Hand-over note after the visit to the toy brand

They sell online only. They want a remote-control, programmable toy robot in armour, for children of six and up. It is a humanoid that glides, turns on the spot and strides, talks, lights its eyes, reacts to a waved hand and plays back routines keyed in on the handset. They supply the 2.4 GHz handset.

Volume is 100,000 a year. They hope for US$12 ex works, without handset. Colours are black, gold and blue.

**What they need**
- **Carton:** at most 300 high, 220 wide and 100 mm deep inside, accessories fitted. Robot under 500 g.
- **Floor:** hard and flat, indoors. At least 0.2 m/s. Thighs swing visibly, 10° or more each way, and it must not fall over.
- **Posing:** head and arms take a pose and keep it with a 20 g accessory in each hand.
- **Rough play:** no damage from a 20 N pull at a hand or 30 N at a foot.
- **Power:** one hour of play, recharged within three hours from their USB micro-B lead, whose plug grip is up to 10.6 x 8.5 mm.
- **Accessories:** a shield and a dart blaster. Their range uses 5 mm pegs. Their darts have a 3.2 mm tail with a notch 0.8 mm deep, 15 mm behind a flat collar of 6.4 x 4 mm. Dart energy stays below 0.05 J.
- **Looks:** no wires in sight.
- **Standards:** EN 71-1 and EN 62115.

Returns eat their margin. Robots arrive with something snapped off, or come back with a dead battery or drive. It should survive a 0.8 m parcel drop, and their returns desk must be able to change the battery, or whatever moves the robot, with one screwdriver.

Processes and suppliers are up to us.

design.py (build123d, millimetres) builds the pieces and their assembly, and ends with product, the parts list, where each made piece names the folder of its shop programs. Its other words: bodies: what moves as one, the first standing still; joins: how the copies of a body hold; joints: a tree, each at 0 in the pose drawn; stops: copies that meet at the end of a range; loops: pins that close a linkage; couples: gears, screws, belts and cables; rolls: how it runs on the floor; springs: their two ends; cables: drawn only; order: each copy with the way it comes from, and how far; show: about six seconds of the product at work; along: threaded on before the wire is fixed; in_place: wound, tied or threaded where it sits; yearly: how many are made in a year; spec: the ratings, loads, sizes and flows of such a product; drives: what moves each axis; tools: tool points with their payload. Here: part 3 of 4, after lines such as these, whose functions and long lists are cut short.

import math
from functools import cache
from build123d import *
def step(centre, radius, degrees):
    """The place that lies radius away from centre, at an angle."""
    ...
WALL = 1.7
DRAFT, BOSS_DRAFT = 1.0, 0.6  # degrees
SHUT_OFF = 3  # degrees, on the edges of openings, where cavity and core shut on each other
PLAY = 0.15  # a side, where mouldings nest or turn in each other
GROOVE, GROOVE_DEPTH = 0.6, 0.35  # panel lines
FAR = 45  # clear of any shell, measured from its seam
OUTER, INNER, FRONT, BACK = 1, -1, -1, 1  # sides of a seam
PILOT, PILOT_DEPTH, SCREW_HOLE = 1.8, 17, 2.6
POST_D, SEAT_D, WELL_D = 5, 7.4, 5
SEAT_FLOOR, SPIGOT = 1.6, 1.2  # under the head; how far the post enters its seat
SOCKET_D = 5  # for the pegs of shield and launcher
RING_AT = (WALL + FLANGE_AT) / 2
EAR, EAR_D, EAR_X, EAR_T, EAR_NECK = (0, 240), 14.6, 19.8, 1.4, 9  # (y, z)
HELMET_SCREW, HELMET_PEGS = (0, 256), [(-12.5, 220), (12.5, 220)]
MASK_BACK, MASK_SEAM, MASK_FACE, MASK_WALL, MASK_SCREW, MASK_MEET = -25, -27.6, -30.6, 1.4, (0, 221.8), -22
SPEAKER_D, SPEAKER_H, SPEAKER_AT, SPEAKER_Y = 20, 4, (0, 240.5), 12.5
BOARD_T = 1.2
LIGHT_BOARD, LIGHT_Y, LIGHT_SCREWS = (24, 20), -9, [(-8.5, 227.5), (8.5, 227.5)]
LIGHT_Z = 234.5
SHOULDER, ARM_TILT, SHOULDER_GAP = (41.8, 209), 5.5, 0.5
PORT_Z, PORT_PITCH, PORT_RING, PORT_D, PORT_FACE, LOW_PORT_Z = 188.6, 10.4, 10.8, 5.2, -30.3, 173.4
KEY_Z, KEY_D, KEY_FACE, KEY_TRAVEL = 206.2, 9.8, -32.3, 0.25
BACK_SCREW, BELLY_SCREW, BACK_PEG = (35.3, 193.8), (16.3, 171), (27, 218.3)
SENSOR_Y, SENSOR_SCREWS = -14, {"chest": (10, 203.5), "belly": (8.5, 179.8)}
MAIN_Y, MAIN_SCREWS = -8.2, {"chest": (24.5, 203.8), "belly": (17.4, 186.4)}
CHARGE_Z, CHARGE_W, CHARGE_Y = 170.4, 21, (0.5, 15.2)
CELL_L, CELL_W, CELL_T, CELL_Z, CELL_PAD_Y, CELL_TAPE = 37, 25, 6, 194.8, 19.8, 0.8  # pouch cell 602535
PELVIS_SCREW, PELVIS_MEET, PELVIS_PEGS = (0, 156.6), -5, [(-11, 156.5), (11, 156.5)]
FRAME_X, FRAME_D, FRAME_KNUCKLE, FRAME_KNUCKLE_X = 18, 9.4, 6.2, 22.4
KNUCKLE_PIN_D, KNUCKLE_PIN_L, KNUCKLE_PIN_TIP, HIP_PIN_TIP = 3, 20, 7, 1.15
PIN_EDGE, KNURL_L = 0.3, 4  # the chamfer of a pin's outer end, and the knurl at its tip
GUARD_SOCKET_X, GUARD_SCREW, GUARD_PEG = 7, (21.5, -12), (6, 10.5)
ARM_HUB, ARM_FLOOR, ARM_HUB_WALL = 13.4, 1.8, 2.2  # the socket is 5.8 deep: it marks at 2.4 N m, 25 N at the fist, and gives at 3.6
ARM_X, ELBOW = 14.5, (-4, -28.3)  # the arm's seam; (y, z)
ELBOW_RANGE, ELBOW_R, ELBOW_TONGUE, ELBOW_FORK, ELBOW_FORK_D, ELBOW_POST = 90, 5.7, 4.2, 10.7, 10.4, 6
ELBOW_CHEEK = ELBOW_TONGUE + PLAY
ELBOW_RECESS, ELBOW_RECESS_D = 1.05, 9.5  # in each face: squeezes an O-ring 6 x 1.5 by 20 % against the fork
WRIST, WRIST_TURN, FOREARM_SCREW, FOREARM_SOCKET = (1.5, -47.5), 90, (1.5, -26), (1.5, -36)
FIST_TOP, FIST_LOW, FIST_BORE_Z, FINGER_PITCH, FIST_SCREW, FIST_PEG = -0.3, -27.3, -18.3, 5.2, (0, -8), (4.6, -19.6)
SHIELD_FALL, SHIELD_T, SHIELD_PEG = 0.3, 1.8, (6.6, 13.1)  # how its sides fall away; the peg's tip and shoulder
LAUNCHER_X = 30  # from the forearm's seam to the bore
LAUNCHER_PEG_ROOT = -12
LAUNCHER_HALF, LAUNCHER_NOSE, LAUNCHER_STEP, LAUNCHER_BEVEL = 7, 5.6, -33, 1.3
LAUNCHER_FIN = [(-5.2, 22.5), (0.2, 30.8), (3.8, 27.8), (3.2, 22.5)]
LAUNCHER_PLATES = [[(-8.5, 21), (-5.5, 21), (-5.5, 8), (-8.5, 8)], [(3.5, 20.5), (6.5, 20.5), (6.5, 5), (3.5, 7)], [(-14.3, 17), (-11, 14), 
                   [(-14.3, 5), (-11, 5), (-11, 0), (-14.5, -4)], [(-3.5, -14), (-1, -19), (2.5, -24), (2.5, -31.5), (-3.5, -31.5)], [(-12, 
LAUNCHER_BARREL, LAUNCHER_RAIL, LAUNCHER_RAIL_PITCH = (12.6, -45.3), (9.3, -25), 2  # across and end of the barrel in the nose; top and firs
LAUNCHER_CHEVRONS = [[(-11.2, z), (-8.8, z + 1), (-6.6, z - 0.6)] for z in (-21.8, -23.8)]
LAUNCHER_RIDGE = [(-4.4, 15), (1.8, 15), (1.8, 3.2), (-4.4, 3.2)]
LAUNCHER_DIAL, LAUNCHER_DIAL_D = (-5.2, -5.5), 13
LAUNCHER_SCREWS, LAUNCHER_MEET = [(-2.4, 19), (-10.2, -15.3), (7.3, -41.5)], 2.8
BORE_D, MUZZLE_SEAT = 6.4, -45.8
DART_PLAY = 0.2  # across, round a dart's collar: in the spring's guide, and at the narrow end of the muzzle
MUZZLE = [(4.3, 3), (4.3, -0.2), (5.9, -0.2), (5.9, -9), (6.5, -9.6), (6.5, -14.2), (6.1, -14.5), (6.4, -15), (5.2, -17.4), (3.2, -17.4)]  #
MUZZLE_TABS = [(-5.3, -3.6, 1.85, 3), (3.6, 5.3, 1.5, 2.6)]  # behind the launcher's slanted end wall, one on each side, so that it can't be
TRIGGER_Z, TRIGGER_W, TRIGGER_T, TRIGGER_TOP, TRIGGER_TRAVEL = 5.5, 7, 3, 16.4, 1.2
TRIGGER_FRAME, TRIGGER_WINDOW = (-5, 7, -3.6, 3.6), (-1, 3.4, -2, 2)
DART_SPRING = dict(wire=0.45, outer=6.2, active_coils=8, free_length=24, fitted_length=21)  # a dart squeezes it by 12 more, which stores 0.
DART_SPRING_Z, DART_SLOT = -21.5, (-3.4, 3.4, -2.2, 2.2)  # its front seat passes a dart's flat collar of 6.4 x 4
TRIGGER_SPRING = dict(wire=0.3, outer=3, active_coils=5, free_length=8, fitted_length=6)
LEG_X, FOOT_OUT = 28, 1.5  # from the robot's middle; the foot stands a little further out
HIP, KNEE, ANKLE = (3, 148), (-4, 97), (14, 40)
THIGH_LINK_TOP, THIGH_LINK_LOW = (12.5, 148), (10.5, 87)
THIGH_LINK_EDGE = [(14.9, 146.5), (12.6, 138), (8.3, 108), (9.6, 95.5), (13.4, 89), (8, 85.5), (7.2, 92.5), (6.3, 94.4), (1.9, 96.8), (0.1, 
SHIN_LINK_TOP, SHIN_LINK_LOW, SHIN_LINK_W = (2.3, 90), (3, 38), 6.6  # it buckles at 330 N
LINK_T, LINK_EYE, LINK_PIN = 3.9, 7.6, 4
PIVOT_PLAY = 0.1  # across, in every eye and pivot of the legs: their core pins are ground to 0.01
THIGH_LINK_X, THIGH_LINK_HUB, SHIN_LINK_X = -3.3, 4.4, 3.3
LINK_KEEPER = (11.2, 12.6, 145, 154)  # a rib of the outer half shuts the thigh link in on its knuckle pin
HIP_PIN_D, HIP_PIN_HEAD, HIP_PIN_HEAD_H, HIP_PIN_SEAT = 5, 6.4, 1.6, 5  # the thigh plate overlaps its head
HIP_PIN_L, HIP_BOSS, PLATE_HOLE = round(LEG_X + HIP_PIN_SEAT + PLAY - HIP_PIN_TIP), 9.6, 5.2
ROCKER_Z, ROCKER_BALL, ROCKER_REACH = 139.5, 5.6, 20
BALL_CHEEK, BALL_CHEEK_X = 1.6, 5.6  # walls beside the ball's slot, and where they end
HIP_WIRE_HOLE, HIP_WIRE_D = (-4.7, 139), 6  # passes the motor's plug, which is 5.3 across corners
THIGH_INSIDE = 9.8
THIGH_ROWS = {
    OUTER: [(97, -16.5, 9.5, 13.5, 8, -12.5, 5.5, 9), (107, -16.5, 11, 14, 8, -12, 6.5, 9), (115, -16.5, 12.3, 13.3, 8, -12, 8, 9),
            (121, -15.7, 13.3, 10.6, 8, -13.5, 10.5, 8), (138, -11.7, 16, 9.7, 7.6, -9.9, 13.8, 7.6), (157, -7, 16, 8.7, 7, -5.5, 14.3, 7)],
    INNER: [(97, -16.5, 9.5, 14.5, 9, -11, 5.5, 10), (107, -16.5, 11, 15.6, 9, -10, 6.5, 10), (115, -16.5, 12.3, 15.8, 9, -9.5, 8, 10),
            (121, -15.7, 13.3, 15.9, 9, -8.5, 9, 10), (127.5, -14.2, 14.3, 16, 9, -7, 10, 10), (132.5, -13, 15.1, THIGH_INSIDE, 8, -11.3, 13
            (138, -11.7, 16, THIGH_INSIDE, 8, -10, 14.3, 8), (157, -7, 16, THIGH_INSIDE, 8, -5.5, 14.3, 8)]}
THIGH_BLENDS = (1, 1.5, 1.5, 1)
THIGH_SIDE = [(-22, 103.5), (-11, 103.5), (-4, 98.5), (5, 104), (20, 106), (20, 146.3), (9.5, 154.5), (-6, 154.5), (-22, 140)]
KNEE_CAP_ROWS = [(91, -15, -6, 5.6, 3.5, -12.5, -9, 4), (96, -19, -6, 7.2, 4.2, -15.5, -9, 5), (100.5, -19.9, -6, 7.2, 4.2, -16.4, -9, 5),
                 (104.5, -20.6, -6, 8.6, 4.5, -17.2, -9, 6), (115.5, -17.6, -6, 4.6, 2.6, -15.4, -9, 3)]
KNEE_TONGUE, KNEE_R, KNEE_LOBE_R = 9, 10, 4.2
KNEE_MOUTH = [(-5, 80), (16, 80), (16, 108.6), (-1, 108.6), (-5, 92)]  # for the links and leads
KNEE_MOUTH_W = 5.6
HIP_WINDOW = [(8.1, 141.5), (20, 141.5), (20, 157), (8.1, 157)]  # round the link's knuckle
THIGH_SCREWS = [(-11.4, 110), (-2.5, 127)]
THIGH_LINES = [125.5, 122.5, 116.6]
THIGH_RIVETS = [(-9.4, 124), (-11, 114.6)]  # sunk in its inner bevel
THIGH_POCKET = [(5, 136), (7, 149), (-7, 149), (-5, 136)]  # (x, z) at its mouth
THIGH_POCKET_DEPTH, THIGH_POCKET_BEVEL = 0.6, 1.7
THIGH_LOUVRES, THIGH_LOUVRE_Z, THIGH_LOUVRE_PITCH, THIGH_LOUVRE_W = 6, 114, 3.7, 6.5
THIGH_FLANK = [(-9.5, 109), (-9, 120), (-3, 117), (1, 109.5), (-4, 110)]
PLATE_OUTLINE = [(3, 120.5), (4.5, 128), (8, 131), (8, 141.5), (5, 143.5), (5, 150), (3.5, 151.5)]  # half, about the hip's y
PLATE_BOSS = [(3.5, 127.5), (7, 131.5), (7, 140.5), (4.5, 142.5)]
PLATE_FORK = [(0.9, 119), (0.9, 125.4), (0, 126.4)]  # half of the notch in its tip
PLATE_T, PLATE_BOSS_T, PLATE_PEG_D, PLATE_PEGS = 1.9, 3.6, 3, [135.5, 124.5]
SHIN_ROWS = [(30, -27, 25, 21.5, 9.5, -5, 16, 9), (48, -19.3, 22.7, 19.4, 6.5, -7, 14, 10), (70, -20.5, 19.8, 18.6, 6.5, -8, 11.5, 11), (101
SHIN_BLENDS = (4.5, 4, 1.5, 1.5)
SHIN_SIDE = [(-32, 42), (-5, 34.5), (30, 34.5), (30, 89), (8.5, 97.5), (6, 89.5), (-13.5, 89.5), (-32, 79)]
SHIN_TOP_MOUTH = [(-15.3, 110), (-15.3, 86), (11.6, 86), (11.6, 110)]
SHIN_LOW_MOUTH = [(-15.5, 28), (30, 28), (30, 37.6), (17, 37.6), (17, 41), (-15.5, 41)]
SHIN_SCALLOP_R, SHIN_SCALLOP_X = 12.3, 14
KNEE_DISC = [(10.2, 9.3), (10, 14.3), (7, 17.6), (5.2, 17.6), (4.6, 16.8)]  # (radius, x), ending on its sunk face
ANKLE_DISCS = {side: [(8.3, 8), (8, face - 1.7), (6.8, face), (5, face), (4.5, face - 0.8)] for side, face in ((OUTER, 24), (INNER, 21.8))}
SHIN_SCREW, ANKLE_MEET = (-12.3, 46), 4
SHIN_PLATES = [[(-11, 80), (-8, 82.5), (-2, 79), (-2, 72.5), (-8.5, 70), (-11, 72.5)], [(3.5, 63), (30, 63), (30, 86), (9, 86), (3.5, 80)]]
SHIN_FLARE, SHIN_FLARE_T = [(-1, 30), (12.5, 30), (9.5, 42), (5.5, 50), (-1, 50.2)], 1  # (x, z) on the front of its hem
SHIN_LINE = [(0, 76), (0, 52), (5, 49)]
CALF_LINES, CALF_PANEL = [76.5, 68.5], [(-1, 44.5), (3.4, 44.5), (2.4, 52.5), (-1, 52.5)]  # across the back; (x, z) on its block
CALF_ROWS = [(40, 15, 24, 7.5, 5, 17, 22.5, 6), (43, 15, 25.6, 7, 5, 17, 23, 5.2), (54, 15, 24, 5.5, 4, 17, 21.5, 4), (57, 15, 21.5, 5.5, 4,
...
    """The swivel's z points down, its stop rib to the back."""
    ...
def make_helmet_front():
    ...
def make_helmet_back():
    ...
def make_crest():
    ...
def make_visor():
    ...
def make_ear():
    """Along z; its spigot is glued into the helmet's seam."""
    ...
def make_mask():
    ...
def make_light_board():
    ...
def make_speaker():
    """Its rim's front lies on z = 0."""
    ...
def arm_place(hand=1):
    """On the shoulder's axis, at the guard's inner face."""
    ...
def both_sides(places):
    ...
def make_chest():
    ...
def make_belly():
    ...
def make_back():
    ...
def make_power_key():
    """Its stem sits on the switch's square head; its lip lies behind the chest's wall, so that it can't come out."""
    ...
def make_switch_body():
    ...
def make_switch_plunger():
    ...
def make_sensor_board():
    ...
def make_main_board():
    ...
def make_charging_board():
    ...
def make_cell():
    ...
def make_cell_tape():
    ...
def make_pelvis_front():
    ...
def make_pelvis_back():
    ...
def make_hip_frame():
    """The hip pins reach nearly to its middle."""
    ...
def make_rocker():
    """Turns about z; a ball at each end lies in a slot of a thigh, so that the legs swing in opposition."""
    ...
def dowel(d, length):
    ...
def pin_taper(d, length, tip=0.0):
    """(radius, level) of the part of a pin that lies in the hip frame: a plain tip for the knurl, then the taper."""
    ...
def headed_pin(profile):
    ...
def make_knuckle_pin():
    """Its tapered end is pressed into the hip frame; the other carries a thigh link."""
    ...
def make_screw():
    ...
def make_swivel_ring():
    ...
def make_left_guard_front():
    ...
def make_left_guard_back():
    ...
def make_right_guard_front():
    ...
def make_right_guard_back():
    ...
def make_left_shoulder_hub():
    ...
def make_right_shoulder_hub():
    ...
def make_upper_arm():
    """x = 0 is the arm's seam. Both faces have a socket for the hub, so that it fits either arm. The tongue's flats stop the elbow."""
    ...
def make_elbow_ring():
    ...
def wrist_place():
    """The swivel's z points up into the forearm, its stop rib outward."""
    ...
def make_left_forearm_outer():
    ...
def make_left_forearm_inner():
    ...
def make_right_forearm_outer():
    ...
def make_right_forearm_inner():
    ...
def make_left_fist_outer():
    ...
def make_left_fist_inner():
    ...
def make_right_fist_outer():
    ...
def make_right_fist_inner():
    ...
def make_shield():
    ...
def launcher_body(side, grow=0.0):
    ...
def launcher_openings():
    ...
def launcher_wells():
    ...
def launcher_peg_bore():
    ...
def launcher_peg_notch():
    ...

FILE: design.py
def launcher_nose_bore(side):
    """The foremost screw runs partly in the wall."""
    at = LAUNCHER_SCREWS[-1]
    if side == BACK:
        return rod(PILOT, "y", at, -LAUNCHER_MEET, LAUNCHER_NOSE - 0.5, BOSS_DRAFT)
    return rod(POST_D + PLAY, "y", at, 1, -LAUNCHER_MEET, BOSS_DRAFT) + rod(SCREW_HOLE, "y", at, -LAUNCHER_MEET, -LAUNCHER_HALF)


def launcher_half(side):
    def rib(x0, x1, z0, z1, start=0):
        return prism(oblong(x0, x1, z0, z1), "y", side * start, side * FAR, -BOSS_DRAFT)

    spring_end, foot, slot = DART_SPRING_Z + DART_SPRING["fitted_length"], TRIGGER_FRAME[0] - TRIGGER_TRAVEL, TRIGGER_T / 2 + PLAY
    seat = TRIGGER_FRAME[0] - TRIGGER_SPRING["fitted_length"]
    guide = rib(foot - 1.2, 3, TRIGGER_Z - slot - 1.2, TRIGGER_Z + slot + 1.2, 2) - prism(oblong(foot, 5, TRIGGER_Z - slot, TRIGGER_Z + slot), "y", 0, side * (TRIGGER_FRAME[3] + PLAY))
    inside = [(screw_post if side == BACK else screw_seat)("y", at, -LAUNCHER_MEET, side) for at in LAUNCHER_SCREWS]
    inside += [rib(-6, 6, DART_SPRING_Z - 1.4, DART_SPRING_Z) - prism(oblong(*DART_SLOT), "z", -FAR, FAR), rib(-6, 6, spring_end, spring_end + 1.2) - rod(3.6, "z", (0, 0), -FAR, FAR),
               rib(-6, 6, -11.6, -10.4) - rod(BORE_D + DART_PLAY, "z", (0, 0), -FAR, FAR),  # the dart spring's seats and guide
               rib(seat - 1.3, seat, TRIGGER_Z - 2.5, TRIGGER_Z + 2.5),  # the trigger spring's seat
               guide]
    if side == BACK:  # a pad behind the peg
        inside.append(rib(-17, LAUNCHER_PEG_ROOT + 0.1, -3.4, 3.4))
    with BuildPart() as half:
        add(launcher_body(side))
        add(prism(LAUNCHER_FIN, "y", 0, side * 2, 10))
        add([prism(plate, "y", side * (LAUNCHER_HALF - 1), side * (LAUNCHER_HALF + 0.7), 12) for plate in LAUNCHER_PLATES])
        add(turned([(0, 6), (LAUNCHER_DIAL_D / 2, 6), (LAUNCHER_DIAL_D / 2 - 0.3, 9), (5.3, 9.6), (4.3, 9.6), (3.9, 8.6), (0, 8.6)], "y", LAUNCHER_DIAL, side))
        add([prism(stripe([(3.4, z), (6.6, z - 1.4)], 0.9), "y", side * (LAUNCHER_HALF - 0.4), side * FAR) for z in (-24, -26, -28, -30)], mode=Mode.SUBTRACT)  # cooling slits
        add([prism(oblong(-9, -5, z, z + 0.8), "y", side * (LAUNCHER_HALF - 0.4), side * FAR) for z in (1.6, 3.2, 4.8, 6.4)], mode=Mode.SUBTRACT)
        add([prism(stripe(line), "y", side * (LAUNCHER_HALF + 0.3), side * FAR) for line in LAUNCHER_CHEVRONS], mode=Mode.SUBTRACT)
        add(prism(LAUNCHER_RIDGE, "y", side * (LAUNCHER_HALF - 0.2), side * (LAUNCHER_HALF + 0.9), 55))
        add(rod(LAUNCHER_BARREL[0], "z", (0, 0), LAUNCHER_STEP + 1, LAUNCHER_BARREL[1]) & prism(oblong(-9, 9, -60, 0), "y", side * (LAUNCHER_NOSE - 0.5), side * FAR))
        add([prism(oblong(7.5, LAUNCHER_RAIL[0], z - 1.1, z), "y", 0, side * 3.5, DRAFT) for k in range(4) for z in [LAUNCHER_RAIL[1] - k * LAUNCHER_RAIL_PITCH]])
        add([rod(2.6, "y", (-4.3, z), side * (LAUNCHER_NOSE - 1), side * (LAUNCHER_NOSE + 0.5), 15) for z in (-37, -41.5)])
        add(rod(SEAT_D - 0.2, "y", LAUNCHER_SCREWS[-1], side * (LAUNCHER_NOSE - 0.5), side * LAUNCHER_HALF, 5))
        add(launcher_body(side, -1.4) - inside, mode=Mode.SUBTRACT)
        if side == BACK:
            add(stud(SOCKET_D, "x", (0, 0), LAUNCHER_PEG_ROOT, SHIELD_PEG[0] - LAUNCHER_X))
        else:
            add(launcher_peg_notch(), mode=Mode.SUBTRACT)
        add(standing_over(inside, "y", side))
        add(launcher_openings(), mode=Mode.SUBTRACT)
        add(launcher_wells() if side == FRONT else launcher_peg_bore(), mode=Mode.SUBTRACT)
        add(launcher_nose_bore(side), mode=Mode.SUBTRACT)
    return half.part


def make_launcher_front():
    return launcher_half(FRONT)


def make_launcher_back():
    return launcher_half(BACK)


def muzzle_bore():
    return rod(BORE_D + DART_PLAY, "z", (0, 0), 5, MUZZLE[-1][1] - 15, -BOSS_DRAFT)


def make_muzzle():
    with BuildPart() as muzzle:
        with BuildSketch(Plane.XZ):
            Polygon((0, MUZZLE[0][1]), *MUZZLE, (0, MUZZLE[-1][1]), align=None)
        revolve(axis=Axis.Z)
        add([prism(oblong(*tab), "y", -1.5, 1.5) for tab in MUZZLE_TABS])
        add(muzzle_bore(), mode=Mode.SUBTRACT)
        for way in (1, -1):  # blind gas ports
            ports = [oblong(-0.7, 0.7, -7.6, -2.4), *pair(oblong(1.9, 3.4, -4.4, -2.6), oblong(1.9, 3.4, -7.4, -5.6))]
            add([prism(port, "y", way * 2, way * 10) - rod(2 * MUZZLE[2][0] - 1.6, "z", (0, 0), 0, -10) for port in ports], mode=Mode.SUBTRACT)
    return muzzle.part


def trigger_window():
    sill, *rest = TRIGGER_WINDOW
    return ruled("z", (-TRIGGER_T / 2, oblong(sill - TRIGGER_TRAVEL, *rest)), (TRIGGER_T / 2, oblong(*TRIGGER_WINDOW)))


def make_trigger():
    """A slider with a window: the dart's tail rides over its sloping sill, the spring lifts that into the notch, the tab presses it out."""
    with BuildPart() as trigger:
        with BuildSketch():
            Polygon(*oblong(*TRIGGER_FRAME), align=None)
        extrude(amount=TRIGGER_T / 2, both=True)
        add([prism(oblong(4.5, TRIGGER_TOP, -TRIGGER_T / 2, TRIGGER_T / 2), "z", 0, way * TRIGGER_W / 2, DRAFT) for way in (1, -1)])
        add(trigger_window(), mode=Mode.SUBTRACT)
        add(rod(2.2, "x", (0, 0), TRIGGER_FRAME[0], TRIGGER_FRAME[0] - 2))  # centres the spring
    return trigger.part


def coil(spring):
    with BuildPart() as tube:
        with BuildSketch():
            Circle(spring["outer"] / 2)
            Circle(spring["outer"] / 2 - spring["wire"], mode=Mode.SUBTRACT)
        extrude(amount=spring["fitted_length"])
    return tube.part


def make_dart_spring():
    return coil(DART_SPRING)


def make_trigger_spring():
    return coil(TRIGGER_SPRING)


# ======== Thighs, shins and their links


def link_pin(at, middle, side, pin=True):
    """A shoulder beside a link's eye: with the pin through the eye, or with the socket for the pin's tip."""
    face, through = middle + side * (LINK_T / 2 + PLAY), middle - side * (LINK_T / 2 + PLAY + SPIGOT)
    shoulder = rod(LINK_PIN + (0.8 if pin else 2), "x", at, face, side * FAR, -BOSS_DRAFT)
    if pin:
        return shoulder + stud(LINK_PIN - 2 * abs(through - middle) * slope(BOSS_DRAFT), "x", at, face, through)
    return shoulder - rod(LINK_PIN + PIVOT_PLAY / 2, "x", at, face, side * FAR, BOSS_DRAFT)


def pivot_bore(at, meet, side, start):
    """A bore round the shin's screw post or seat, whose draft it follows."""
    d, end = (POST_D, meet) if side == OUTER else (SEAT_D, meet + SPIGOT)
    return rod(d + 2 * abs(side * start - end) * slope(BOSS_DRAFT) + PIVOT_PLAY, "x", at, side * start, side * FAR, -BOSS_DRAFT)


@cache
def thigh_body(side, grow=0.0):
    limb = faceted(THIGH_ROWS[side], side, grow, blends=THIGH_BLENDS) & trim(THIGH_SIDE, "x", side, grow)
    seam, cheek = -side * (grow < 0), side * (KNEE_TONGUE + grow)
    limb -= rod(2 * (KNEE_DISC[0][0] + 0.5 - grow), "x", KNEE, cheek, side * FAR, -DRAFT)
    knuckle = [rod(2 * (r + grow), "x", at, seam, cheek, DRAFT) for r, at in ((KNEE_R, KNEE), (KNEE_LOBE_R + 1, SHIN_LINK_TOP))]
    cap = faceted(KNEE_CAP_ROWS, side, grow) & trim(oblong(-30, 0, KNEE_CAP_ROWS[0][0] + 0.2, 125), "x", side, grow)
    return limb + knuckle + cap


def thigh_mouths(side):
    """Openings that reach the seam."""
    mouths = [mouth(KNEE_MOUTH, "x", side, KNEE_MOUTH_W)]
    if side == INNER:
        mouths.append(mouth(HIP_WINDOW, "x", side, THIGH_INSIDE + 0.5))
    return mouths


def thigh_wells(side):
    bore = rod(HIP_PIN_D + PIVOT_PLAY, "x", HIP, 0, side * FAR, -BOSS_DRAFT)
    if side == OUTER:
        return [bore, rod(HIP_PIN_HEAD + 0.3, "x", HIP, HIP_PIN_SEAT, FAR, -BOSS_DRAFT)]
    return [bore, *(screw_well("x", at, -SPIGOT, INNER) for at in THIGH_SCREWS)]


def thigh_front():
    """Leans y = 0 onto the top of the thigh's front."""
    (z0, y0), (z1, y1) = ((row[0], row[1]) for row in THIGH_ROWS[OUTER][-2:])
    return Pos(0, y0, z0) * Rot(-math.degrees(math.atan2(y1 - y0, z1 - z0)), 0, 0) * Pos(0, 0, -z0)


def thigh_pocket():
    """The bevelled hollow in the front of the thigh."""
    return ruled("y", (-1, grown(THIGH_POCKET, 0.3)), (THIGH_POCKET_DEPTH, grown(THIGH_POCKET, -THIGH_POCKET_BEVEL))).moved(thigh_front())


def thigh_half(side):
    bore = (POST_D if side == OUTER else SEAT_D) + 0.3
    inside = [rod(HIP_BOSS, "x", HIP, 0, side * FAR, -BOSS_DRAFT), prism(oblong(HIP[0] - 2.5, HIP[0] + 2.5, HIP[1], HIP[1] + 10), "x", 0, side * FAR, -BOSS_DRAFT),
              rod(bore + 3, "x", KNEE, side * (KNEE_MOUTH_W + 0.2), side * FAR, -DRAFT),
              link_pin(SHIN_LINK_TOP, SHIN_LINK_X, side, pin=side == OUTER)]
    inside += [(screw_post if side == OUTER else screw_seat)("x", at, -SPIGOT, side) for at in THIGH_SCREWS]
    if side == OUTER:
        inside.append(prism(oblong(*LINK_KEEPER), "x", 0, FAR, -BOSS_DRAFT))
        inside.append(prism(oblong(*LINK_KEEPER[:3], HIP[1] + LINK_EYE / 2), "x", 0, THIGH_LINK_X + THIGH_LINK_HUB / 2 + 2 * PLAY, BOSS_DRAFT))
    else:
        half_slot = (ROCKER_BALL + PIVOT_PLAY) / 2 + BALL_CHEEK
        inside.append(prism(oblong(HIP[0] - half_slot, HIP[0] + half_slot, ROCKER_Z - 2.2, HIP[1] - 2), "x", -BALL_CHEEK_X, -FAR, -BOSS_DRAFT))
    with BuildPart() as half:
        add(thigh_body(side))
        add(panels(thigh_body(side, 0.6), [THIGH_FLANK], "x", side))
        for k in range(THIGH_LOUVRES):  # louvres on the back
            z = THIGH_LOUVRE_Z + k * THIGH_LOUVRE_PITCH
            add(thigh_body(side, 0.7) & prism(oblong(8, 22, z, z + 2.2), "x", 0, side * THIGH_LOUVRE_W, DRAFT))
        add(recesses(thigh_body(side, -GROOVE_DEPTH), [stripe([(-25, z), (-5, z)]) for z in THIGH_LINES], "x", side), mode=Mode.SUBTRACT)
        if side == INNER:
            add([rod(1.4, "x", at, -5, -FAR, -BOSS_DRAFT) - thigh_body(side, -0.5) for at in THIGH_RIVETS], mode=Mode.SUBTRACT)
        add(thigh_body(side, -WALL) - inside, mode=Mode.SUBTRACT)
        add(standing_over(inside, "x", side))
        add([thigh_pocket(), *thigh_wells(side)], mode=Mode.SUBTRACT)
        add([opening - inside for opening in thigh_mouths(side)], mode=Mode.SUBTRACT)
        add(pivot_bore(KNEE, -SPIGOT, side, 2), mode=Mode.SUBTRACT)
        with BuildSketch(Plane.YZ.offset(side * BALL_CHEEK_X)):
            if side == OUTER:  # for the pegs of the plate
                with Locations([(HIP[0], z) for z in PLATE_PEGS]):
                    Circle((PLATE_PEG_D + PLAY) / 2)
            else:
                with Locations((HIP[0], ROCKER_Z)):
                    SlotOverall(ROCKER_BALL + 1.2, ROCKER_BALL + PIVOT_PLAY, rotation=90)
                with Locations(HIP_WIRE_HOLE):
                    Circle(HIP_WIRE_D / 2)
        extrude(amount=side * FAR, mode=Mode.SUBTRACT)
    return half.part


@cache
def make_left_thigh_outer():
    return thigh_half(OUTER)


@cache
def make_left_thigh_inner():
    return thigh_half(INNER)


def make_right_thigh_outer():
    return mirrored(make_left_thigh_outer())


def make_right_thigh_inner():
    return mirrored(make_left_thigh_inner())


def plate_face(grow):
    """All that lies within grow of the thigh's leaning outer face."""
    (z0, x0), (z1, x1) = ((row[0], row[3]) for row in (THIGH_ROWS[OUTER][3], THIGH_ROWS[OUTER][-1]))
    face = [(x0 + (x1 - x0) * (z - z0) / (z1 - z0) + grow, z) for z in (z0 - FAR, z1 + FAR)]
    return prism([(-FAR, face[0][1]), *face, (-FAR, face[1][1])], "y", -FAR, FAR)


def make_thigh_plate():
    start = THIGH_ROWS[OUTER][-1][3]
    with BuildPart() as plate:
        add(prism(whole([(y, max(z, THIGH_ROWS[OUTER][3][0] + 0.3)) for y, z in PLATE_OUTLINE]), "x", start, start + 8, 3) & plate_face(PLATE_T))
        add(prism(whole(PLATE_BOSS), "x", start + 1, start + 7, 14) & plate_face(PLATE_BOSS_T))
        add(prism(whole(PLATE_FORK), "x", start, start + 8, -DRAFT) - plate_face(PLATE_T - 0.7), mode=Mode.SUBTRACT)
        add(plate_face(0.02), mode=Mode.SUBTRACT)
        add([stud(PLATE_PEG_D - 0.04, "x", (0, z), start + 3, start - 1.5) for z in PLATE_PEGS])
        add(rod(PLATE_HOLE, "x", (0, HIP[1]), 0, FAR), mode=Mode.SUBTRACT)
    return plate.part


def disc(profile, at, side, grow, seam):
    """A hub cap with a sunk face; its room is open toward the seam."""
    outline = grown([(-5, profile[0][1]), *profile, (-5, profile[-1][1])], grow)[1:-1]
    if grow < 0:
        outline = [(outline[0][0] + 0.25, seam), outline[1], (outline[2][0], profile[-1][1] + grow)]
    return turned([(0, outline[0][1]), *outline, (0, outline[-1][1])], "x", at, side)


@cache
def shin_shell(side, grow=0.0):
    limb = faceted(SHIN_ROWS, side, grow, blends=SHIN_BLENDS) & trim(SHIN_SIDE, "x", side, grow)
    return limb - rod(2 * (SHIN_SCALLOP_R - grow), "x", KNEE, side * (SHIN_SCALLOP_X + grow), side * FAR, -8)


@cache
def shin_body(side, grow=0.0):
    return shin_shell(side, grow) + [disc(KNEE_DISC, KNEE, side, grow, 5), disc(ANKLE_DISCS[side], ANKLE, side, grow, 3) & trim(oblong(0, 30, SHIN_SIDE[1][1] * (grow < 0), 60), "x", side, grow)]


def shin_mouths(side):
    return [mouth(SHIN_TOP_MOUTH, "x", side, KNEE_TONGUE + 0.3), mouth(SHIN_LOW_MOUTH, "x", side, ANKLE_TONGUE + 0.3)]


SHIN_SCREWS = [(KNEE, -SPIGOT), (ANKLE, ANKLE_MEET), (SHIN_SCREW, -SPIGOT)]


def shin_wells(side):
    return [screw_well("x", at, meet, INNER) for at, meet in SHIN_SCREWS if side == INNER]

def shin_half(side):
    inside = [(screw_post if side == OUTER else screw_seat)("x", at, meet, side) for at, meet in SHIN_SCREWS]
    inside.append(link_pin(THIGH_LINK_LOW, THIGH_LINK_X, side, pin=side == INNER))
    with BuildPart() as half:
        add(shin_body(side))
        add(panels(shin_shell(side, 0.7), SHIN_PLATES, "x", side))
        add(half_of(faceted(CALF_ROWS, side, 0), "x", side))
        add(faceted(CALF_ROWS, side, 0.4) & half_of(prism([(side * x, z) for x, z in CALF_PANEL], "y", 23, FAR), "x", side))
        add(recesses(shin_shell(side, 0.7 - GROOVE_DEPTH), [stripe([(8, z), (30, z)]) for z in CALF_LINES], "x", side), mode=Mode.SUBTRACT)
        add(faceted(SHIN_ROWS, side, SHIN_FLARE_T, blends=SHIN_BLENDS) & trim(SHIN_SIDE, "x", side, 0) & prism([(side * x, z) for x, z in SHIN_FLARE], "y", -15, -FAR))
        add(recesses(shin_shell(side, -GROOVE_DEPTH), [stripe(SHIN_LINE)], "x", side), mode=Mode.SUBTRACT)
        add(shin_mouths(side), mode=Mode.SUBTRACT)
        add(shin_body(side, -WALL), mode=Mode.SUBTRACT)
        reach = shin_body(side, -WALL / 2) + rod(2 * KNEE_R - 6, "x", KNEE, -side / 2, side * 12)
        add([feature & reach for feature in inside] + standing_over(inside, "x", side))
        if side == OUTER:  # a button in the middle of each cap
            add([rod(4.5, "x", at, cap[-1][1], cap[-1][1] + 0.6, 30) for at, cap in ((KNEE, KNEE_DISC), (ANKLE, ANKLE_DISCS[side]))])
        else:
            add(shin_wells(side), mode=Mode.SUBTRACT)
    return half.part


@cache
def make_left_shin_outer():
    return shin_half(OUTER)


@cache
def make_left_shin_inner():
    return shin_half(INNER)


def make_right_shin_outer():
    return mirrored(make_left_shin_outer())


def make_right_shin_inner():
    return mirrored(make_left_shin_inner())


def flat_link(outline, top, low, hub=LINK_T, pin=LINK_PIN):
    """hub and pin: the width of its top eye, and the pin there."""
    with BuildPart() as link:
        with BuildSketch(Plane.YZ):
            Polygon(*outline, align=None)
        extrude(amount=LINK_T / 2, both=True)
        for at, width, d in ((top, hub, pin), (low, LINK_T, LINK_PIN)):
            for way in (1, -1):
                add(rod(d + LINK_EYE - LINK_PIN, "x", at, 0, way * width / 2, DRAFT))
                add(rod(d + PIVOT_PLAY, "x", at, 0, way * width, -BOSS_DRAFT), mode=Mode.SUBTRACT)
    return link.part


def make_thigh_link():
    return flat_link(THIGH_LINK_EDGE[::-1], THIGH_LINK_TOP, THIGH_LINK_LOW, THIGH_LINK_HUB, KNUCKLE_PIN_D)


def make_shin_link():
    return flat_link(stripe([SHIN_LINK_TOP, SHIN_LINK_LOW], SHIN_LINK_W), SHIN_LINK_TOP, SHIN_LINK_LOW)


HIP_PIN_PROFILE = [*pin_taper(HIP_PIN_D, FRAME_X - HIP_PIN_TIP, -HIP_PIN_L), (HIP_PIN_D / 2, 0), (HIP_PIN_HEAD / 2, 0),
                   (HIP_PIN_HEAD / 2, HIP_PIN_HEAD_H - PIN_EDGE), (HIP_PIN_HEAD / 2 - PIN_EDGE, HIP_PIN_HEAD_H), (0, HIP_PIN_HEAD_H)]


def make_hip_pin():
    """Its tapered end is pressed into the hip frame; the thigh swings under its head."""
    return headed_pin(HIP_PIN_PROFILE)


# ======== Feet


@cache
def foot_upper(side, grow=0.0):
    return faceted(FOOT_ROWS, side, grow, "y", FOOT_BLENDS) & trim(oblong(-60, HEEL_Y, FOOT_FLOOR - 1, 60), "x", side, grow)


@cache
def toe_cap(side, grow=0.0):
    cap = flowing(TOE_ROWS, FRONT if side == OUTER else BACK, grow).moved(Pos(0, TOE_Y, 0) * Rot(0, 0, 90))
    return cap & trim(oblong(-60, TOE_END, FOOT_FLOOR - 0.8, 60), "x", side, grow)


def rim_plan(side, grow=0.0):
    return prism([(side * x, y) for x, y in grown(RIM_PLAN, grow)], "z", -5, 15)


def foot_rim(side, grow=0.0):
    return rim_plan(side, grow) & prism(grown(RIM_SIDE, grow * 0.7), "x", -side * (grow < 0), side * FAR, BOSS_DRAFT)


def ankle_cheek(side):
    return side * ANKLE_TONGUE - FOOT_OUT


@cache
def foot_body(side, grow=0.0):
    tongue = prism(grown(ANKLE_SIDE, grow), "x", -side * (grow < 0), ankle_cheek(side) + side * grow, DRAFT)
    tongue &= prism(grown([(side * x - FOOT_OUT, y) for x, y in ANKLE_PLAN], grow), "z", 20, 60)
    return foot_upper(side, grow) + [foot_rim(side, grow), tongue] + toe_cap(side, grow)


def foot_mouths(side):
    """Along the seam: for link and leads, the sole, the roller and the band's tab."""
    roller = oblong(ROLLER[0] - ROLLER_D / 2 - 0.3, ROLLER[0] + ROLLER_D / 2 + 0.3, -FAR, FOOT_FLOOR + 1.5)
    return [mouth(ANKLE_MOUTH, "x", side, KNEE_MOUTH_W), mouth(roller, "x", side, ROLLER_W / 2 + 0.3),
            prism(oblong(SOLE_Y[0] - 0.3, SOLE_Y[1] + 0.3, -FAR, FOOT_FLOOR + 1.8), "x", -side, side * (SOLE_HALF + PLAY), SHUT_OFF),
            mouth(oblong(BAND_TAB[1] - 0.15, BAND_TAB[2] + 0.15, BAND_TAB[3] - 2, 35), "x", side, BAND_TAB[0] + 0.1)]


def foot_wells(side):
    return [screw_well("x", at, -SPIGOT, INNER) for at in FOOT_SCREWS if side == INNER]


def foot_half(side):
    inside = [(screw_post if side == OUTER else screw_seat)("x", at, -SPIGOT, side) for at in FOOT_SCREWS]
    inside.append(link_pin(SHIN_LINK_LOW, SHIN_LINK_X - FOOT_OUT, side, pin=side == OUTER))
    if side == OUTER:  # ties the heel's post to the wall
        inside.append(prism(stripe([step(FOOT_SCREWS[1], reach, 35) for reach in (PILOT, POST_D)], 3.4), "x", 0.1, FAR, -BOSS_DRAFT))
    for at in CASE_MOUNTS:
        shoulder = side * (CASE_RIM + 0.1)
        inside.append(rod(MOUNT_PIN + 1.2, "x", at, shoulder, side * FAR, -BOSS_DRAFT) + rod(MOUNT_PIN - 0.1, "x", at, shoulder, shoulder - side * MOUNT_PIN_L, 2))
    start = side * (ROLLER_W / 2 + 0.3)
    block = rod(4.4, "x", ROLLER, start, side * FAR, -BOSS_DRAFT) + prism(oblong(ROLLER[0] - 1.5, ROLLER[0] + 1.5, 2, ROLLER[1]), "x", start, side * FAR, -BOSS_DRAFT)
    inside.append(block - rod(SHAFT_D + 0.05, "x", ROLLER, 0, side * (ROLLER_PIN_L / 2 + 0.15)))
    vents = [[(y + k * FOOT_VENT_PITCH, z) for y, z in FOOT_VENT] for k in range(FOOT_VENTS)]
    with BuildPart() as half:
        add(foot_body(side))
        for outline, height in HEEL_PLATES:
            add(panels(foot_upper(side, height), [outline], "x", side))
        add(panels(rim_plan(side), RIM_STEPS, "x", side))
        add(prism([(side * x, z) for x, z in HEEL_PAD], "y", HEEL_Y - 1, HEEL_Y + 1) & prism(oblong(0, HEEL_Y + 0.7, 0, 20), "x", 0, side * FAR, BOSS_DRAFT))
        add([prism([(side * x, y) for x, y in skid], "z", *SKID_Z) & prism(oblong(-60, 60, *SKID_Z), "x", 0, side * 13, BOSS_DRAFT) for skid in SKIDS])
        add(recesses(foot_upper(side, -BAND_BARB - 0.1), [*vents, grown(band_foot(), PLAY)], "x", side), mode=Mode.SUBTRACT)
        add([prism(oblong(-60, -38, z, z + GROOVE), "x", -side, side * TOE_LINE_W, BOSS_DRAFT) - toe_cap(side, -GROOVE_DEPTH) for z in TOE_LINES], mode=Mode.SUBTRACT)
        add(foot_body(side, -WALL) - inside, mode=Mode.SUBTRACT)
        add(standing_over(inside, "x", side))
        add([opening - inside for opening in foot_mouths(side)], mode=Mode.SUBTRACT)
        add([pivot_bore(ANKLE, ANKLE_MEET - FOOT_OUT, side, 5), *foot_wells(side)], mode=Mode.SUBTRACT)
    return half.part


@cache
def make_left_foot_outer():
    return foot_half(OUTER)


@cache
def make_left_foot_inner():
    return foot_half(INNER)


def make_right_foot_outer():
    return mirrored(make_left_foot_outer())


def make_right_foot_inner():
    return mirrored(make_left_foot_inner())


def instep(grow):
    """The foot's arch, both sides of the seam, drawn in at the flanks so that the band lies on them."""
    arches = [(y, grown(whole([(width - 0.2, 0), (width - 0.2, corner + 0.15), (flat, high)]), grow + 0.05))
              for y, _, high, width, _, _, corner, flat in FOOT_ROWS[1:3]]
    (y0, near), (y1, far) = arches
    return ruled("y", *((y0 + k * (y1 - y0), [(a + k * (c - a), b + k * (d - b)) for (a, b), (c, d) in zip(near, far)]) for k in (-0.5, 1.5)))


def band_foot():
    """The lowest part of the band's side view."""
    front, (heel, low), toe = BAND_SIDE[1], BAND_SIDE[3], BAND_SIDE[2]
    share = BAND_BARB_H / (front[1] - low)
    return [toe, (heel, low), *((y + (above - y) * share, low + BAND_BARB_H) for y, above in ((heel, BAND_SIDE[4][0]), (toe[0], front[0])))]


def make_instep_band():
    half, front, back, low = BAND_TAB
    with BuildPart() as band:
        add(instep(BAND_T + 0.2) & prism(BAND_SIDE, "x", -FAR, FAR))
        add(instep(BAND_T + 0.2 + BAND_STEP) & prism([(y + 1.6 * (k < 3), z) for k, (y, z) in enumerate(BAND_SIDE)], "x", -FAR, FAR))
        add(instep(0.2), mode=Mode.SUBTRACT)
        add((instep(0.5) & prism(band_foot(), "x", -FAR, FAR)) - instep(0.2 - BAND_BARB))
        add(instep(0.5) & prism(oblong(-half, half, low, 40), "y", front, back))
    return band.part


def make_sole():
    """Its ends follow the leaning edges of the foot's opening."""
    (inner, outer, low, high), (front, back), lean = SOLE_RAIL, SOLE_Y, SOLE_HALF * slope(SHUT_OFF)
    with BuildPart() as sole:
        with BuildSketch(Plane.XY.offset(SOLE_Z[0])):
            Polygon(*whole([(0, front), (SOLE_HALF, front + lean), (SOLE_HALF, back - lean), (0, back)]), align=None)
            with Locations((WHEEL_X - 0.1, AXLE[0]), (0.1 - WHEEL_X, AXLE[0])):
                Rectangle(TYRE_W + 1, SOLE_TYRE_SLOT, mode=Mode.SUBTRACT)
            Polygon(*oblong(0.8, CASE_RIM + 2.8, *SOLE_CASE_SLOT), align=None, mode=Mode.SUBTRACT)
        extrude(amount=SOLE_Z[1] - SOLE_Z[0])
        for way in (1, -1):
            add(prism(oblong(way * inner, way * SOLE_HALF, SOLE_Y[0] + 4, SOLE_Y[1] - 2), "z", SOLE_Z[1], low))
            add(prism(oblong(way * inner, way * outer, SOLE_Y[0] + 4, SOLE_Y[1] - 2), "z", low, high, 2))
    return sole.part


# ======== Drives


def tip_radius(teeth):
    return MODULE * (teeth / 2 + (WHEEL_ADDENDUM if teeth > 17 else PINION_SHIFT + PINION_ADDENDUM))


def toothed(teeth):
    """An involute gear's face, with a tooth along +x."""
    shift, alpha, pitch = PINION_SHIFT * (teeth < 17), math.radians(PRESSURE_ANGLE), MODULE * teeth / 2
    base, root, tip = pitch * math.cos(alpha), pitch + MODULE * (shift - DEDENDUM), tip_radius(teeth)

    def half_angle(r):
        roll = math.acos(min(base / r, 1))
        return math.degrees((MODULE * (math.pi / 2 + 2 * shift * math.tan(alpha)) - BACKLASH / 2) / (2 * pitch) + math.tan(alpha) - alpha - math.tan(roll) + roll)

    start, edges = max(base, root + 0.1), []
    for k in range(teeth):
        def at(r, way):
            return step((0, 0), r, 360 * k / teeth + way * half_angle(r))
        for way in (1, -1):
            edges += [Edge.make_line(at(root, way), at(start, way)), Edge.make_three_point_arc(*(at(r, way) for r in (start, (start + tip) / 2, tip)))]
        edges += [Edge.make_line(at(tip, -1), at(tip, 1)), Edge.make_line(at(root, 1), step((0, 0), root, 360 * (k + 1) / teeth - half_angle(root)))]
    return Face(Wire(edges))


def make_motor_pinion():
    with BuildPart() as pinion:
        with BuildSketch():
            add(toothed(MOTOR_TEETH))
            Circle(PRESS_BORE / 2, mode=Mode.SUBTRACT)
        extrude(amount=GEAR_W + 0.1, dir=(0, 0, 1))
    return pinion.part


def make_compound_gear():
    """The wheel stands on z = 0, its pinion hangs below."""
    with BuildPart() as gear:
        extrude(toothed(WHEEL_TEETH), GEAR_W, dir=(0, 0, 1))
        extrude(toothed(PINION_TEETH), GEAR_STEP, dir=(0, 0, -1))
        add(turned([(2.6, GEAR_W), (2.8, GEAR_W - 1), (7, GEAR_W - 1), (7.2, GEAR_W)], "z", (0, 0)), mode=Mode.SUBTRACT)
        Hole(RUNNING_BORE / 2)
    return gear.part


def make_output_gear():
    with BuildPart() as gear:
        extrude(toothed(OUTPUT_TEETH), GEAR_W, dir=(0, 0, 1))
        add(rod(5, "z", (0, 0), 0, CASE_FLOOR + 0.2 + 2 * GEAR_STEP - FIRST_X, DRAFT))
        add(turned([(2.6, GEAR_W), (2.8, GEAR_W - 1), (6.8, GEAR_W - 1), (7, GEAR_W)], "z", (0, 0)), mode=Mode.SUBTRACT)
        Hole(PRESS_BORE / 2)
    return gear.part


def mesh_turn(teeth, driver_teeth, toward_driver, driver_turn):
    """How far a gear is turned so that its gap meets its driver's tooth."""
    return toward_driver + 180 / teeth + (toward_driver + 180 - driver_turn) * driver_teeth / teeth


def barrel(grow, start, end, draft):
    """The motor's section along x, with its flats fore and aft."""
    flats = oblong(MOTOR[0] - MOTOR_FLATS / 2 - grow, MOTOR[0] + MOTOR_FLATS / 2 + grow, 0, 40)
    return rod(MOTOR_D + 2 * grow, "x", MOTOR, start, end, draft) & prism(flats, "x", start, end, draft)


def gear_rounds(grow, start, end, draft=BOSS_DRAFT):
    return [rod(2 * (tip_radius(teeth) + GEAR_ROOM + grow), "x", at, start, end, draft) for at, teeth in ((FIRST, WHEEL_TEETH), (SECOND, WHEEL_TEETH), (AXLE, OUTPUT_TEETH))]


def round_barrel(grow, start, end, draft, radius):
    with BuildPart() as sleeve:
        add(barrel(grow, start, end, draft))
        fillet(corners(sleeve.part, False).filter_by(lambda edge: abs((edge % 0.5).X) > 0.9), radius)
    return sleeve.part


def gearcase_room(grow=0.0):
    """Grown by the wall, it is the case's outside: each corner has half a wall on its inner side and one wall more on its outer."""
    with BuildPart() as room:
        add(gear_rounds(grow, CASE_RIM + 1, CASE_FLOOR - grow))
        fillet(corners(room.part), CASE_R + CASE_WALL - grow)
        fillet(room.faces().sort_by(Axis.X)[0].edges(), CASE_R + grow)
        add(round_barrel(0.3 + grow, CASE_RIM + 1, CAN_END - grow, BOSS_DRAFT, CASE_R + grow))
        fillet(corners(room.part), CASE_R + CASE_WALL - grow)
    return room.part


def gearcase_holes():
    """Those that open to the rim: pilots, sockets for the foot's pins, and the axle's tube."""
    return [*(rod(PILOT, "x", at, CASE_RIM, CASE_FLOOR, BOSS_DRAFT) for at in CASE_SCREWS), *(rod(MOUNT_PIN, "x", at, CASE_RIM, 0, BOSS_DRAFT) for at in CASE_MOUNTS),
            rod(RUNNING_BORE + 0.4, "x", AXLE, CASE_FLOOR, 2.5 - CASE_BEARING, BOSS_DRAFT)]


def make_gearcase():
    webs = [(CASE_SCREWS[0], (MOTOR[0], MOTOR[1] + 2), CASE_FLOOR), (CASE_MOUNTS[0], (MOTOR[0], CASE_MOUNTS[0][1]), -CASE_RIM),
            (CASE_SCREWS[1], SECOND, CASE_FLOOR), (CASE_MOUNTS[1], (FIRST[0] + 6, FIRST[1]), CASE_FLOOR)]  # from each post, toward, down to
    with BuildPart() as case:
        add(gearcase_room(CASE_WALL))
        split(bisect_by=Plane.YZ.offset(CASE_RIM), keep=Keep.BOTTOM)
        add(rod(POST_D, "x", AXLE, CASE_FLOOR, -CASE_BEARING, BOSS_DRAFT))
        fillet(case.edges(Select.NEW), CASE_R)
        add([rod(POST_D, "x", at, CASE_RIM, CASE_FLOOR, BOSS_DRAFT) for at in CASE_SCREWS])
        add([rod(POST_D + 0.6, "x", at, CASE_RIM, -CASE_RIM, BOSS_DRAFT) for at in CASE_MOUNTS])
        add([prism(stripe([at, toward], CASE_WEB), "x", CASE_RIM, end, BOSS_DRAFT) for at, toward, end in webs])
        add(gearcase_room(), mode=Mode.SUBTRACT)
        for at, top, depth in GEAR_BOSSES:
            add(rod(4.2, "x", at, top, min(CASE_FLOOR - CASE_R, top - depth - 1), -BOSS_DRAFT))
            fillet(case.edges(Select.NEW).filter_by_position(Axis.X, CASE_FLOOR - 0.1, top), CASE_R)
            add([rod(PRESS_BORE, "x", at, top, top - depth), rod(PRESS_BORE + 0.5, "x", at, top, top - 0.6, 25)], mode=Mode.SUBTRACT)
        add(gearcase_holes(), mode=Mode.SUBTRACT)
        add([rod(RUNNING_BORE, "x", AXLE, -CASE_BEARING, 0), *(rod(MOUNT_PIN, "x", at, -CASE_RIM, 0, BOSS_DRAFT) for at in CASE_MOUNTS)], mode=Mode.SUBTRACT)
        add(round_barrel(-0.42, CAN_END, CAN_END - 3, 0, CASE_R), mode=Mode.SUBTRACT)  # for the motor's end cap
    return case.part


def lid_rooms():
    """Over the first wheel and the motor's pinion."""
    return [rod(d, "x", at, MOTOR_X, LID_ROOF, BOSS_DRAFT) for d, at in ((2 * (tip_radius(WHEEL_TEETH) + GEAR_ROOM), FIRST), (MOTOR_BOSS + 0.15, MOTOR))]


def make_gearcase_lid():
    """Blind sockets keep the gear pins in."""
    top = CASE_RIM + CASE_WALL
    pin_ends = [(at, boss - depth + GEAR_PIN_L + 0.1) for at, boss, depth in GEAR_BOSSES]
    with BuildPart() as lid:
        add([barrel(0.3 + CASE_WALL, CASE_RIM, top, 0), *gear_rounds(CASE_WALL, CASE_RIM, top, 0)])
        add([rod(POST_D + 0.4, "x", at, CASE_RIM, top) for at in CASE_SCREWS])
        add(rod(2 * (tip_radius(WHEEL_TEETH) + GEAR_ROOM + DOME_WALL) - 0.1, "x", FIRST, top, LID_ROOF + CASE_WALL, BOSS_DRAFT))
        add([rod(MOTOR_BOSS + 2.8, "x", MOTOR, CASE_RIM, x, BOSS_DRAFT) for x in (MOTOR_X + 0.05, LID_ROOF + CASE_WALL)])  # centres the motor's boss
        add([rod(POST_D, "x", AXLE, top, CASE_BEARING), *(rod(SHAFT_D + 2, "x", at, end - 0.5, end + 0.9) for at, end in pin_ends)])
        add([*lid_rooms(), *(rod(SHAFT_D + 0.04, "x", at, CASE_RIM, end) for at, end in pin_ends)], mode=Mode.SUBTRACT)
        with BuildSketch(Plane.YZ):
            for places, d in (([AXLE], RUNNING_BORE), ([MOTOR, *CASE_SCREWS], SCREW_HOLE), (CASE_MOUNTS, POST_D)):
                with Locations(places):
                    Circle(d / 2)
        extrude(amount=FAR, mode=Mode.SUBTRACT)
    return lid.part


def make_motor():
    """Along z, its face on z = 0, its tabs in line with x."""
    with BuildPart() as motor:
        for less, start, length in ((0, 0, MOTOR_L - MOTOR_CAP), (1, MOTOR_CAP - MOTOR_L, MOTOR_CAP)):
            with BuildSketch(Plane.XY.offset(start)):
                Circle((MOTOR_D - less) / 2)
                Rectangle(MOTOR_D, MOTOR_FLATS - less, mode=Mode.INTERSECT)
            extrude(amount=-length)
        fillet(motor.faces().sort_by(Axis.Z)[-1].edges(), 0.9)
        add([rod(MOTOR_BOSS, "z", (0, 0), 0, MOTOR_BOSS_H), rod(MOTOR_BOSS, "z", (0, 0), -MOTOR_L, -MOTOR_L - MOTOR_TABS / 2)])
        add(rod(SHAFT_D + 0.04, "z", (0, 0), -MOTOR_BOSS_H - 1, MOTOR_BOSS_H), mode=Mode.SUBTRACT)
        with Locations([(x, 0, -MOTOR_L - MOTOR_TABS / 2) for x in (MOTOR_TAB_AT, -MOTOR_TAB_AT)]):
            Box(0.4, 2, MOTOR_TABS)
        add(rod(3.4, "z", (0, 5), -MOTOR_L, -MOTOR_L - MOTOR_TABS / 2))  # suppression capacitor
    return motor.part


def make_motor_shaft():
    with BuildPart() as shaft:
        add(rod(SHAFT_D, "z", (0, 0), -MOTOR_BOSS_H - 0.9, MOTOR_SHAFT_L))
        chamfer(shaft.edges().group_by(Axis.Z)[-1], 0.2)
    return shaft.part


def make_gear_pin():
    return dowel(SHAFT_D, GEAR_PIN_L)


def make_roller_pin():
    return dowel(SHAFT_D, ROLLER_PIN_L)


def make_axle():
    """Knurled under the output gear and both wheels."""
    return dowel(SHAFT_D, AXLE_L)


def make_wheel():
    """About z. A rib round its rim keeps the tyre on."""
    w, r = TYRE_W / 2, RIM_D / 2
    outline = [(PRESS_BORE / 2, 0), (PRESS_BORE / 2, w - 0.3), (PRESS_BORE / 2 + 0.3, w), (2.5, w), (2.6, 0.7), (r - 1.4, 0.7), (r - 1.3, w), (r, w), (r, 0.6), (r + 0.6, 0.5), (r + 0.6, 0)]
    with BuildPart() as wheel:
        with BuildSketch(Plane.XZ):
            Polygon(*outline[1:-1], *((x, -z) for x, z in outline[-2:0:-1]), align=None)
        revolve(axis=Axis.Z)
    return wheel.part


def make_tyre():
    """Stretched over the wheel's rib."""
    w, r = TYRE_W / 2, RIM_D / 2 * (1 - TYRE_STRETCH)
    outline = [(r + 0.6, 0.5), (r, 0.6), (r, w), (TYRE_D / 2 - 0.5, w), (TYRE_D / 2, w - 0.8)]
    with BuildPart() as tyre:
        with BuildSketch(Plane.XZ):
            Polygon(*outline, *((x, -z) for x, z in outline[::-1]), align=None)
        revolve(axis=Axis.Z)
    return tyre.part


def make_roller():
    w, r, bore = ROLLER_W / 2, ROLLER_D / 2, ROLLER_BORE / 2
    outline = [(bore + 0.07, w), (2.2, w), (2.4, 0.7), (r - 1.4, 0.7), (r - 1.2, w), (r - 0.15, w)]
    with BuildPart() as roller:
        with BuildSketch(Plane.XZ):
            Polygon((bore, 0), *outline, (r, 0), *((x, -z) for x, z in outline[::-1]), align=None)
        revolve(axis=Axis.Z)
    return roller.part


# ======== Where the pieces stand

HANDS = {"left": 1, "right": -1}


def upper_arm_place(hand):
    return arm_place(hand) * Pos(hand * ARM_X, 0, 0)


def elbow_place(hand):
    return upper_arm_place(hand) * Pos(0, *ELBOW)


def fist_place(hand):
    return elbow_place(hand) * wrist_place()


def socket_place(hand):
    """x points outward."""
    return elbow_place(hand) * Pos(0, *FOREARM_SOCKET) * Rot(0, 0, 90 - 90 * hand)


def leg_place(hand):
    return Pos(hand * LEG_X, 0, 0)


def foot_place(hand):
    return Pos(hand * (LEG_X + FOOT_OUT), 0, 0)


def in_feet(level, at, turn=0):
    """Along x in the left foot, then in the right."""
    return [foot_place(hand) * facing("x", level, at, 1) * Rot(0, 0, turn) for hand in HANDS.values()]


def side_screws(place, hand, screws):
    """Driven in from the inner side."""
    return [place * screw_place("x", at, hand * meet, -hand) for at, meet in screws]


LAUNCHER_PLACE = socket_place(1) * Pos(LAUNCHER_X, 0, 0)
SENSOR_PLACE = Plane.XZ.location * Pos(0, PORT_Z, -SENSOR_Y - BOARD_T)
LIGHT_PLACE = Plane.XZ.location * Pos(0, LIGHT_Z, -LIGHT_Y - BOARD_T)
MAIN_PLACE = Plane((0, MAIN_Y, CELL_Z), x_dir=(-1, 0, 0), z_dir=(0, 1, 0)).location
CHARGE_PLACE = Pos(0, 0, CHARGE_Z)
SWITCH_PLACE = SENSOR_PLACE * Pos(0, KEY_Z - PORT_Z, BOARD_T)
SPEAKER_PLACE = facing("y", SPEAKER_Y, SPEAKER_AT, BACK)
CELL_PLACE = Pos(0, CELL_PAD_Y - CELL_TAPE - CELL_T / 2, CELL_Z)
SWIVELS = [neck_place(), *(arm_place(hand) * facing("x", -hand * SHOULDER_GAP, (0, 0), -hand) for hand in HANDS.values()), *map(fist_place, HANDS.values())]
SECOND_TURN = mesh_turn(PINION_TEETH, OUTPUT_TEETH, TRAIN_RISE + 180, 0)
FIRST_TURN = mesh_turn(PINION_TEETH, WHEEL_TEETH, TRAIN_RISE + 180, SECOND_TURN)
MOTOR_TURN = mesh_turn(MOTOR_TEETH, WHEEL_TEETH, MOTOR_DROP + 180, FIRST_TURN)
WHEELS = [*in_feet(WHEEL_X, AXLE), *in_feet(-WHEEL_X, AXLE)]

SCREWS = {
    "mask": [screw_place("y", MASK_SCREW, MASK_MEET, BACK)],
    "light board": [screw_place("y", at, LIGHT_Y, BACK, BOARD_T) for at in LIGHT_SCREWS],
    "helmet": [screw_place("y", HELMET_SCREW, SPIGOT + 1.2, BACK)],
    "sensor board": [screw_place("y", at, SENSOR_Y, BACK, BOARD_T) for at in both_sides(SENSOR_SCREWS.values())],
    "main board": [screw_place("y", at, MAIN_Y, BACK, BOARD_T) for at in both_sides(MAIN_SCREWS.values())],
    "back": [screw_place("y", at, SPIGOT, BACK) for at in both_sides([BACK_SCREW, BELLY_SCREW])],
    "pelvis": [screw_place("y", PELVIS_SCREW, PELVIS_MEET, BACK)],
    "launcher": [LAUNCHER_PLACE * screw_place("y", at, -LAUNCHER_MEET, FRONT) for at in LAUNCHER_SCREWS]}

for name, hand in HANDS.items():
    SCREWS |= {
        f"{name} hub": [upper_arm_place(hand) * facing("x", hand * ARM_FLOOR / 2, (0, 0), hand)],
        f"{name} guard": [arm_place(hand) * screw_place("y", (hand * GUARD_SCREW[0], GUARD_SCREW[1]), SPIGOT, BACK)],
        f"{name} forearm": side_screws(elbow_place(hand), hand, [((0, 0), -ELBOW_CHEEK), (FOREARM_SCREW, -SPIGOT)]),
        f"{name} fist": side_screws(fist_place(hand), hand, [(FIST_SCREW, -SPIGOT)]),
        f"{name} thigh": side_screws(leg_place(hand), hand, [(at, -SPIGOT) for at in THIGH_SCREWS]),
        f"{name} shin": side_screws(leg_place(hand), hand, SHIN_SCREWS),
        f"{name} foot": side_screws(foot_place(hand), hand, [(at, -SPIGOT) for at in FOOT_SCREWS]),
        f"{name} gearcase": [foot_place(hand) * screw_place("x", at, CASE_RIM, 1, CASE_WALL) for at in CASE_SCREWS]}

if __name__ == "__main__":
    screw, swivel_ring, ear, upper_arm, elbow_ring, knuckle_pin = make_screw(), make_swivel_ring(), make_ear(), make_upper_arm(), make_elbow_ring(), make_knuckle_pin()
    hip_pin, thigh_plate, thigh_link, shin_link, band, sole = make_hip_pin(), make_thigh_plate(), make_thigh_link(), make_shin_link(), make_instep_band(), make_sole()
    gearcase, lid, motor, shaft, pinion, compound = make_gearcase(), make_gearcase_lid(), make_motor(), make_motor_shaft(), make_motor_pinion(), make_compound_gear()
    output, gear_pin, axle, wheel, tyre, roller, roller_pin = make_output_gear(), make_gear_pin(), make_axle(), make_wheel(), make_tyre(), make_roller(), make_roller_pin()
    assembly = Compound(children=[
        Pos() * make_chest(),  # Chest-1
        Pos() * make_belly(),  # Belly-1
        Pos() * make_back(),  # Back-1
        Pos() * make_power_key(),  # Power key-1
        SWITCH_PLACE * make_switch_body(),  # Switch body-1
        SWITCH_PLACE * make_switch_plunger(),  # Switch plunger-1
        SENSOR_PLACE * make_sensor_board(),  # Sensor board-1
        MAIN_PLACE * make_main_board(),  # Main board-1
        CHARGE_PLACE * make_charging_board(),  # Charging board-1
        CELL_PLACE * make_cell(),  # Cell-1
        Pos(0, CELL_PAD_Y - CELL_TAPE / 2, CELL_Z) * make_cell_tape(),  # Cell tape-1
        Pos() * make_pelvis_front(),  # Pelvis front-1
        Pos() * make_pelvis_back(),  # Pelvis back-1
        Pos() * make_hip_frame(),  # Hip frame-1
        Pos(0, HIP[0], ROCKER_Z) * make_rocker(),  # Rocker-1
        *[facing("x", hand * KNUCKLE_PIN_TIP, THIGH_LINK_TOP, hand) * knuckle_pin for hand in HANDS.values()],  # Knuckle pin
        *[facing("x", hand * (LEG_X + HIP_PIN_SEAT + PLAY), HIP, hand) * hip_pin for hand in HANDS.values()],  # Hip pin
        Pos() * make_helmet_front(),  # Helmet front-1
        Pos() * make_helmet_back(),  # Helmet back-1
        Pos() * make_crest(),  # Crest-1
        Pos() * make_visor(),  # Visor-1
        Pos() * make_mask(),  # Mask-1
        *[facing("x", hand * EAR_X, EAR, hand) * ear for hand in HANDS.values()],  # Ear
        LIGHT_PLACE * make_light_board(),  # Light board-1
        SPEAKER_PLACE * make_speaker(),  # Speaker-1
        *[place * Pos(0, 0, RING_AT) * swivel_ring for place in SWIVELS],  # Swivel ring
        arm_place(1) * make_left_shoulder_hub(),  # Left shoulder hub-1
        arm_place(1) * make_left_guard_front(),  # Left guard front-1
        arm_place(1) * make_left_guard_back(),  # Left guard back-1
        elbow_place(1) * make_left_forearm_outer(),  # Left forearm outer-1
        elbow_place(1) * make_left_forearm_inner(),  # Left forearm inner-1
        fist_place(1) * make_left_fist_outer(),  # Left fist outer-1
        fist_place(1) * make_left_fist_inner(),  # Left fist inner-1
        arm_place(-1) * make_right_shoulder_hub(),  # Right shoulder hub-1
        arm_place(-1) * make_right_guard_front(),  # Right guard front-1
        arm_place(-1) * make_right_guard_back(),  # Right guard back-1
        elbow_place(-1) * make_right_forearm_outer(),  # Right forearm outer-1
        elbow_place(-1) * make_right_forearm_inner(),  # Right forearm inner-1
        fist_place(-1) * make_right_fist_outer(),  # Right fist outer-1
        fist_place(-1) * make_right_fist_inner(),  # Right fist inner-1
        *[upper_arm_place(hand) * upper_arm for hand in HANDS.values()],  # Upper arm
        *[elbow_place(hand) * facing("x", side * hand * (ELBOW_CHEEK + ELBOW_TONGUE - ELBOW_RECESS) / 2, (0, 0), 1) * elbow_ring for side in (OUTER, INNER) for hand in HANDS.values()],  # Elbow ring
        socket_place(-1) * make_shield(),  # Shield-1
        LAUNCHER_PLACE * make_launcher_front(),  # Launcher front-1
        LAUNCHER_PLACE * make_launcher_back(),  # Launcher back-1
        LAUNCHER_PLACE * Pos(0, 0, MUZZLE_SEAT) * make_muzzle(),  # Muzzle-1
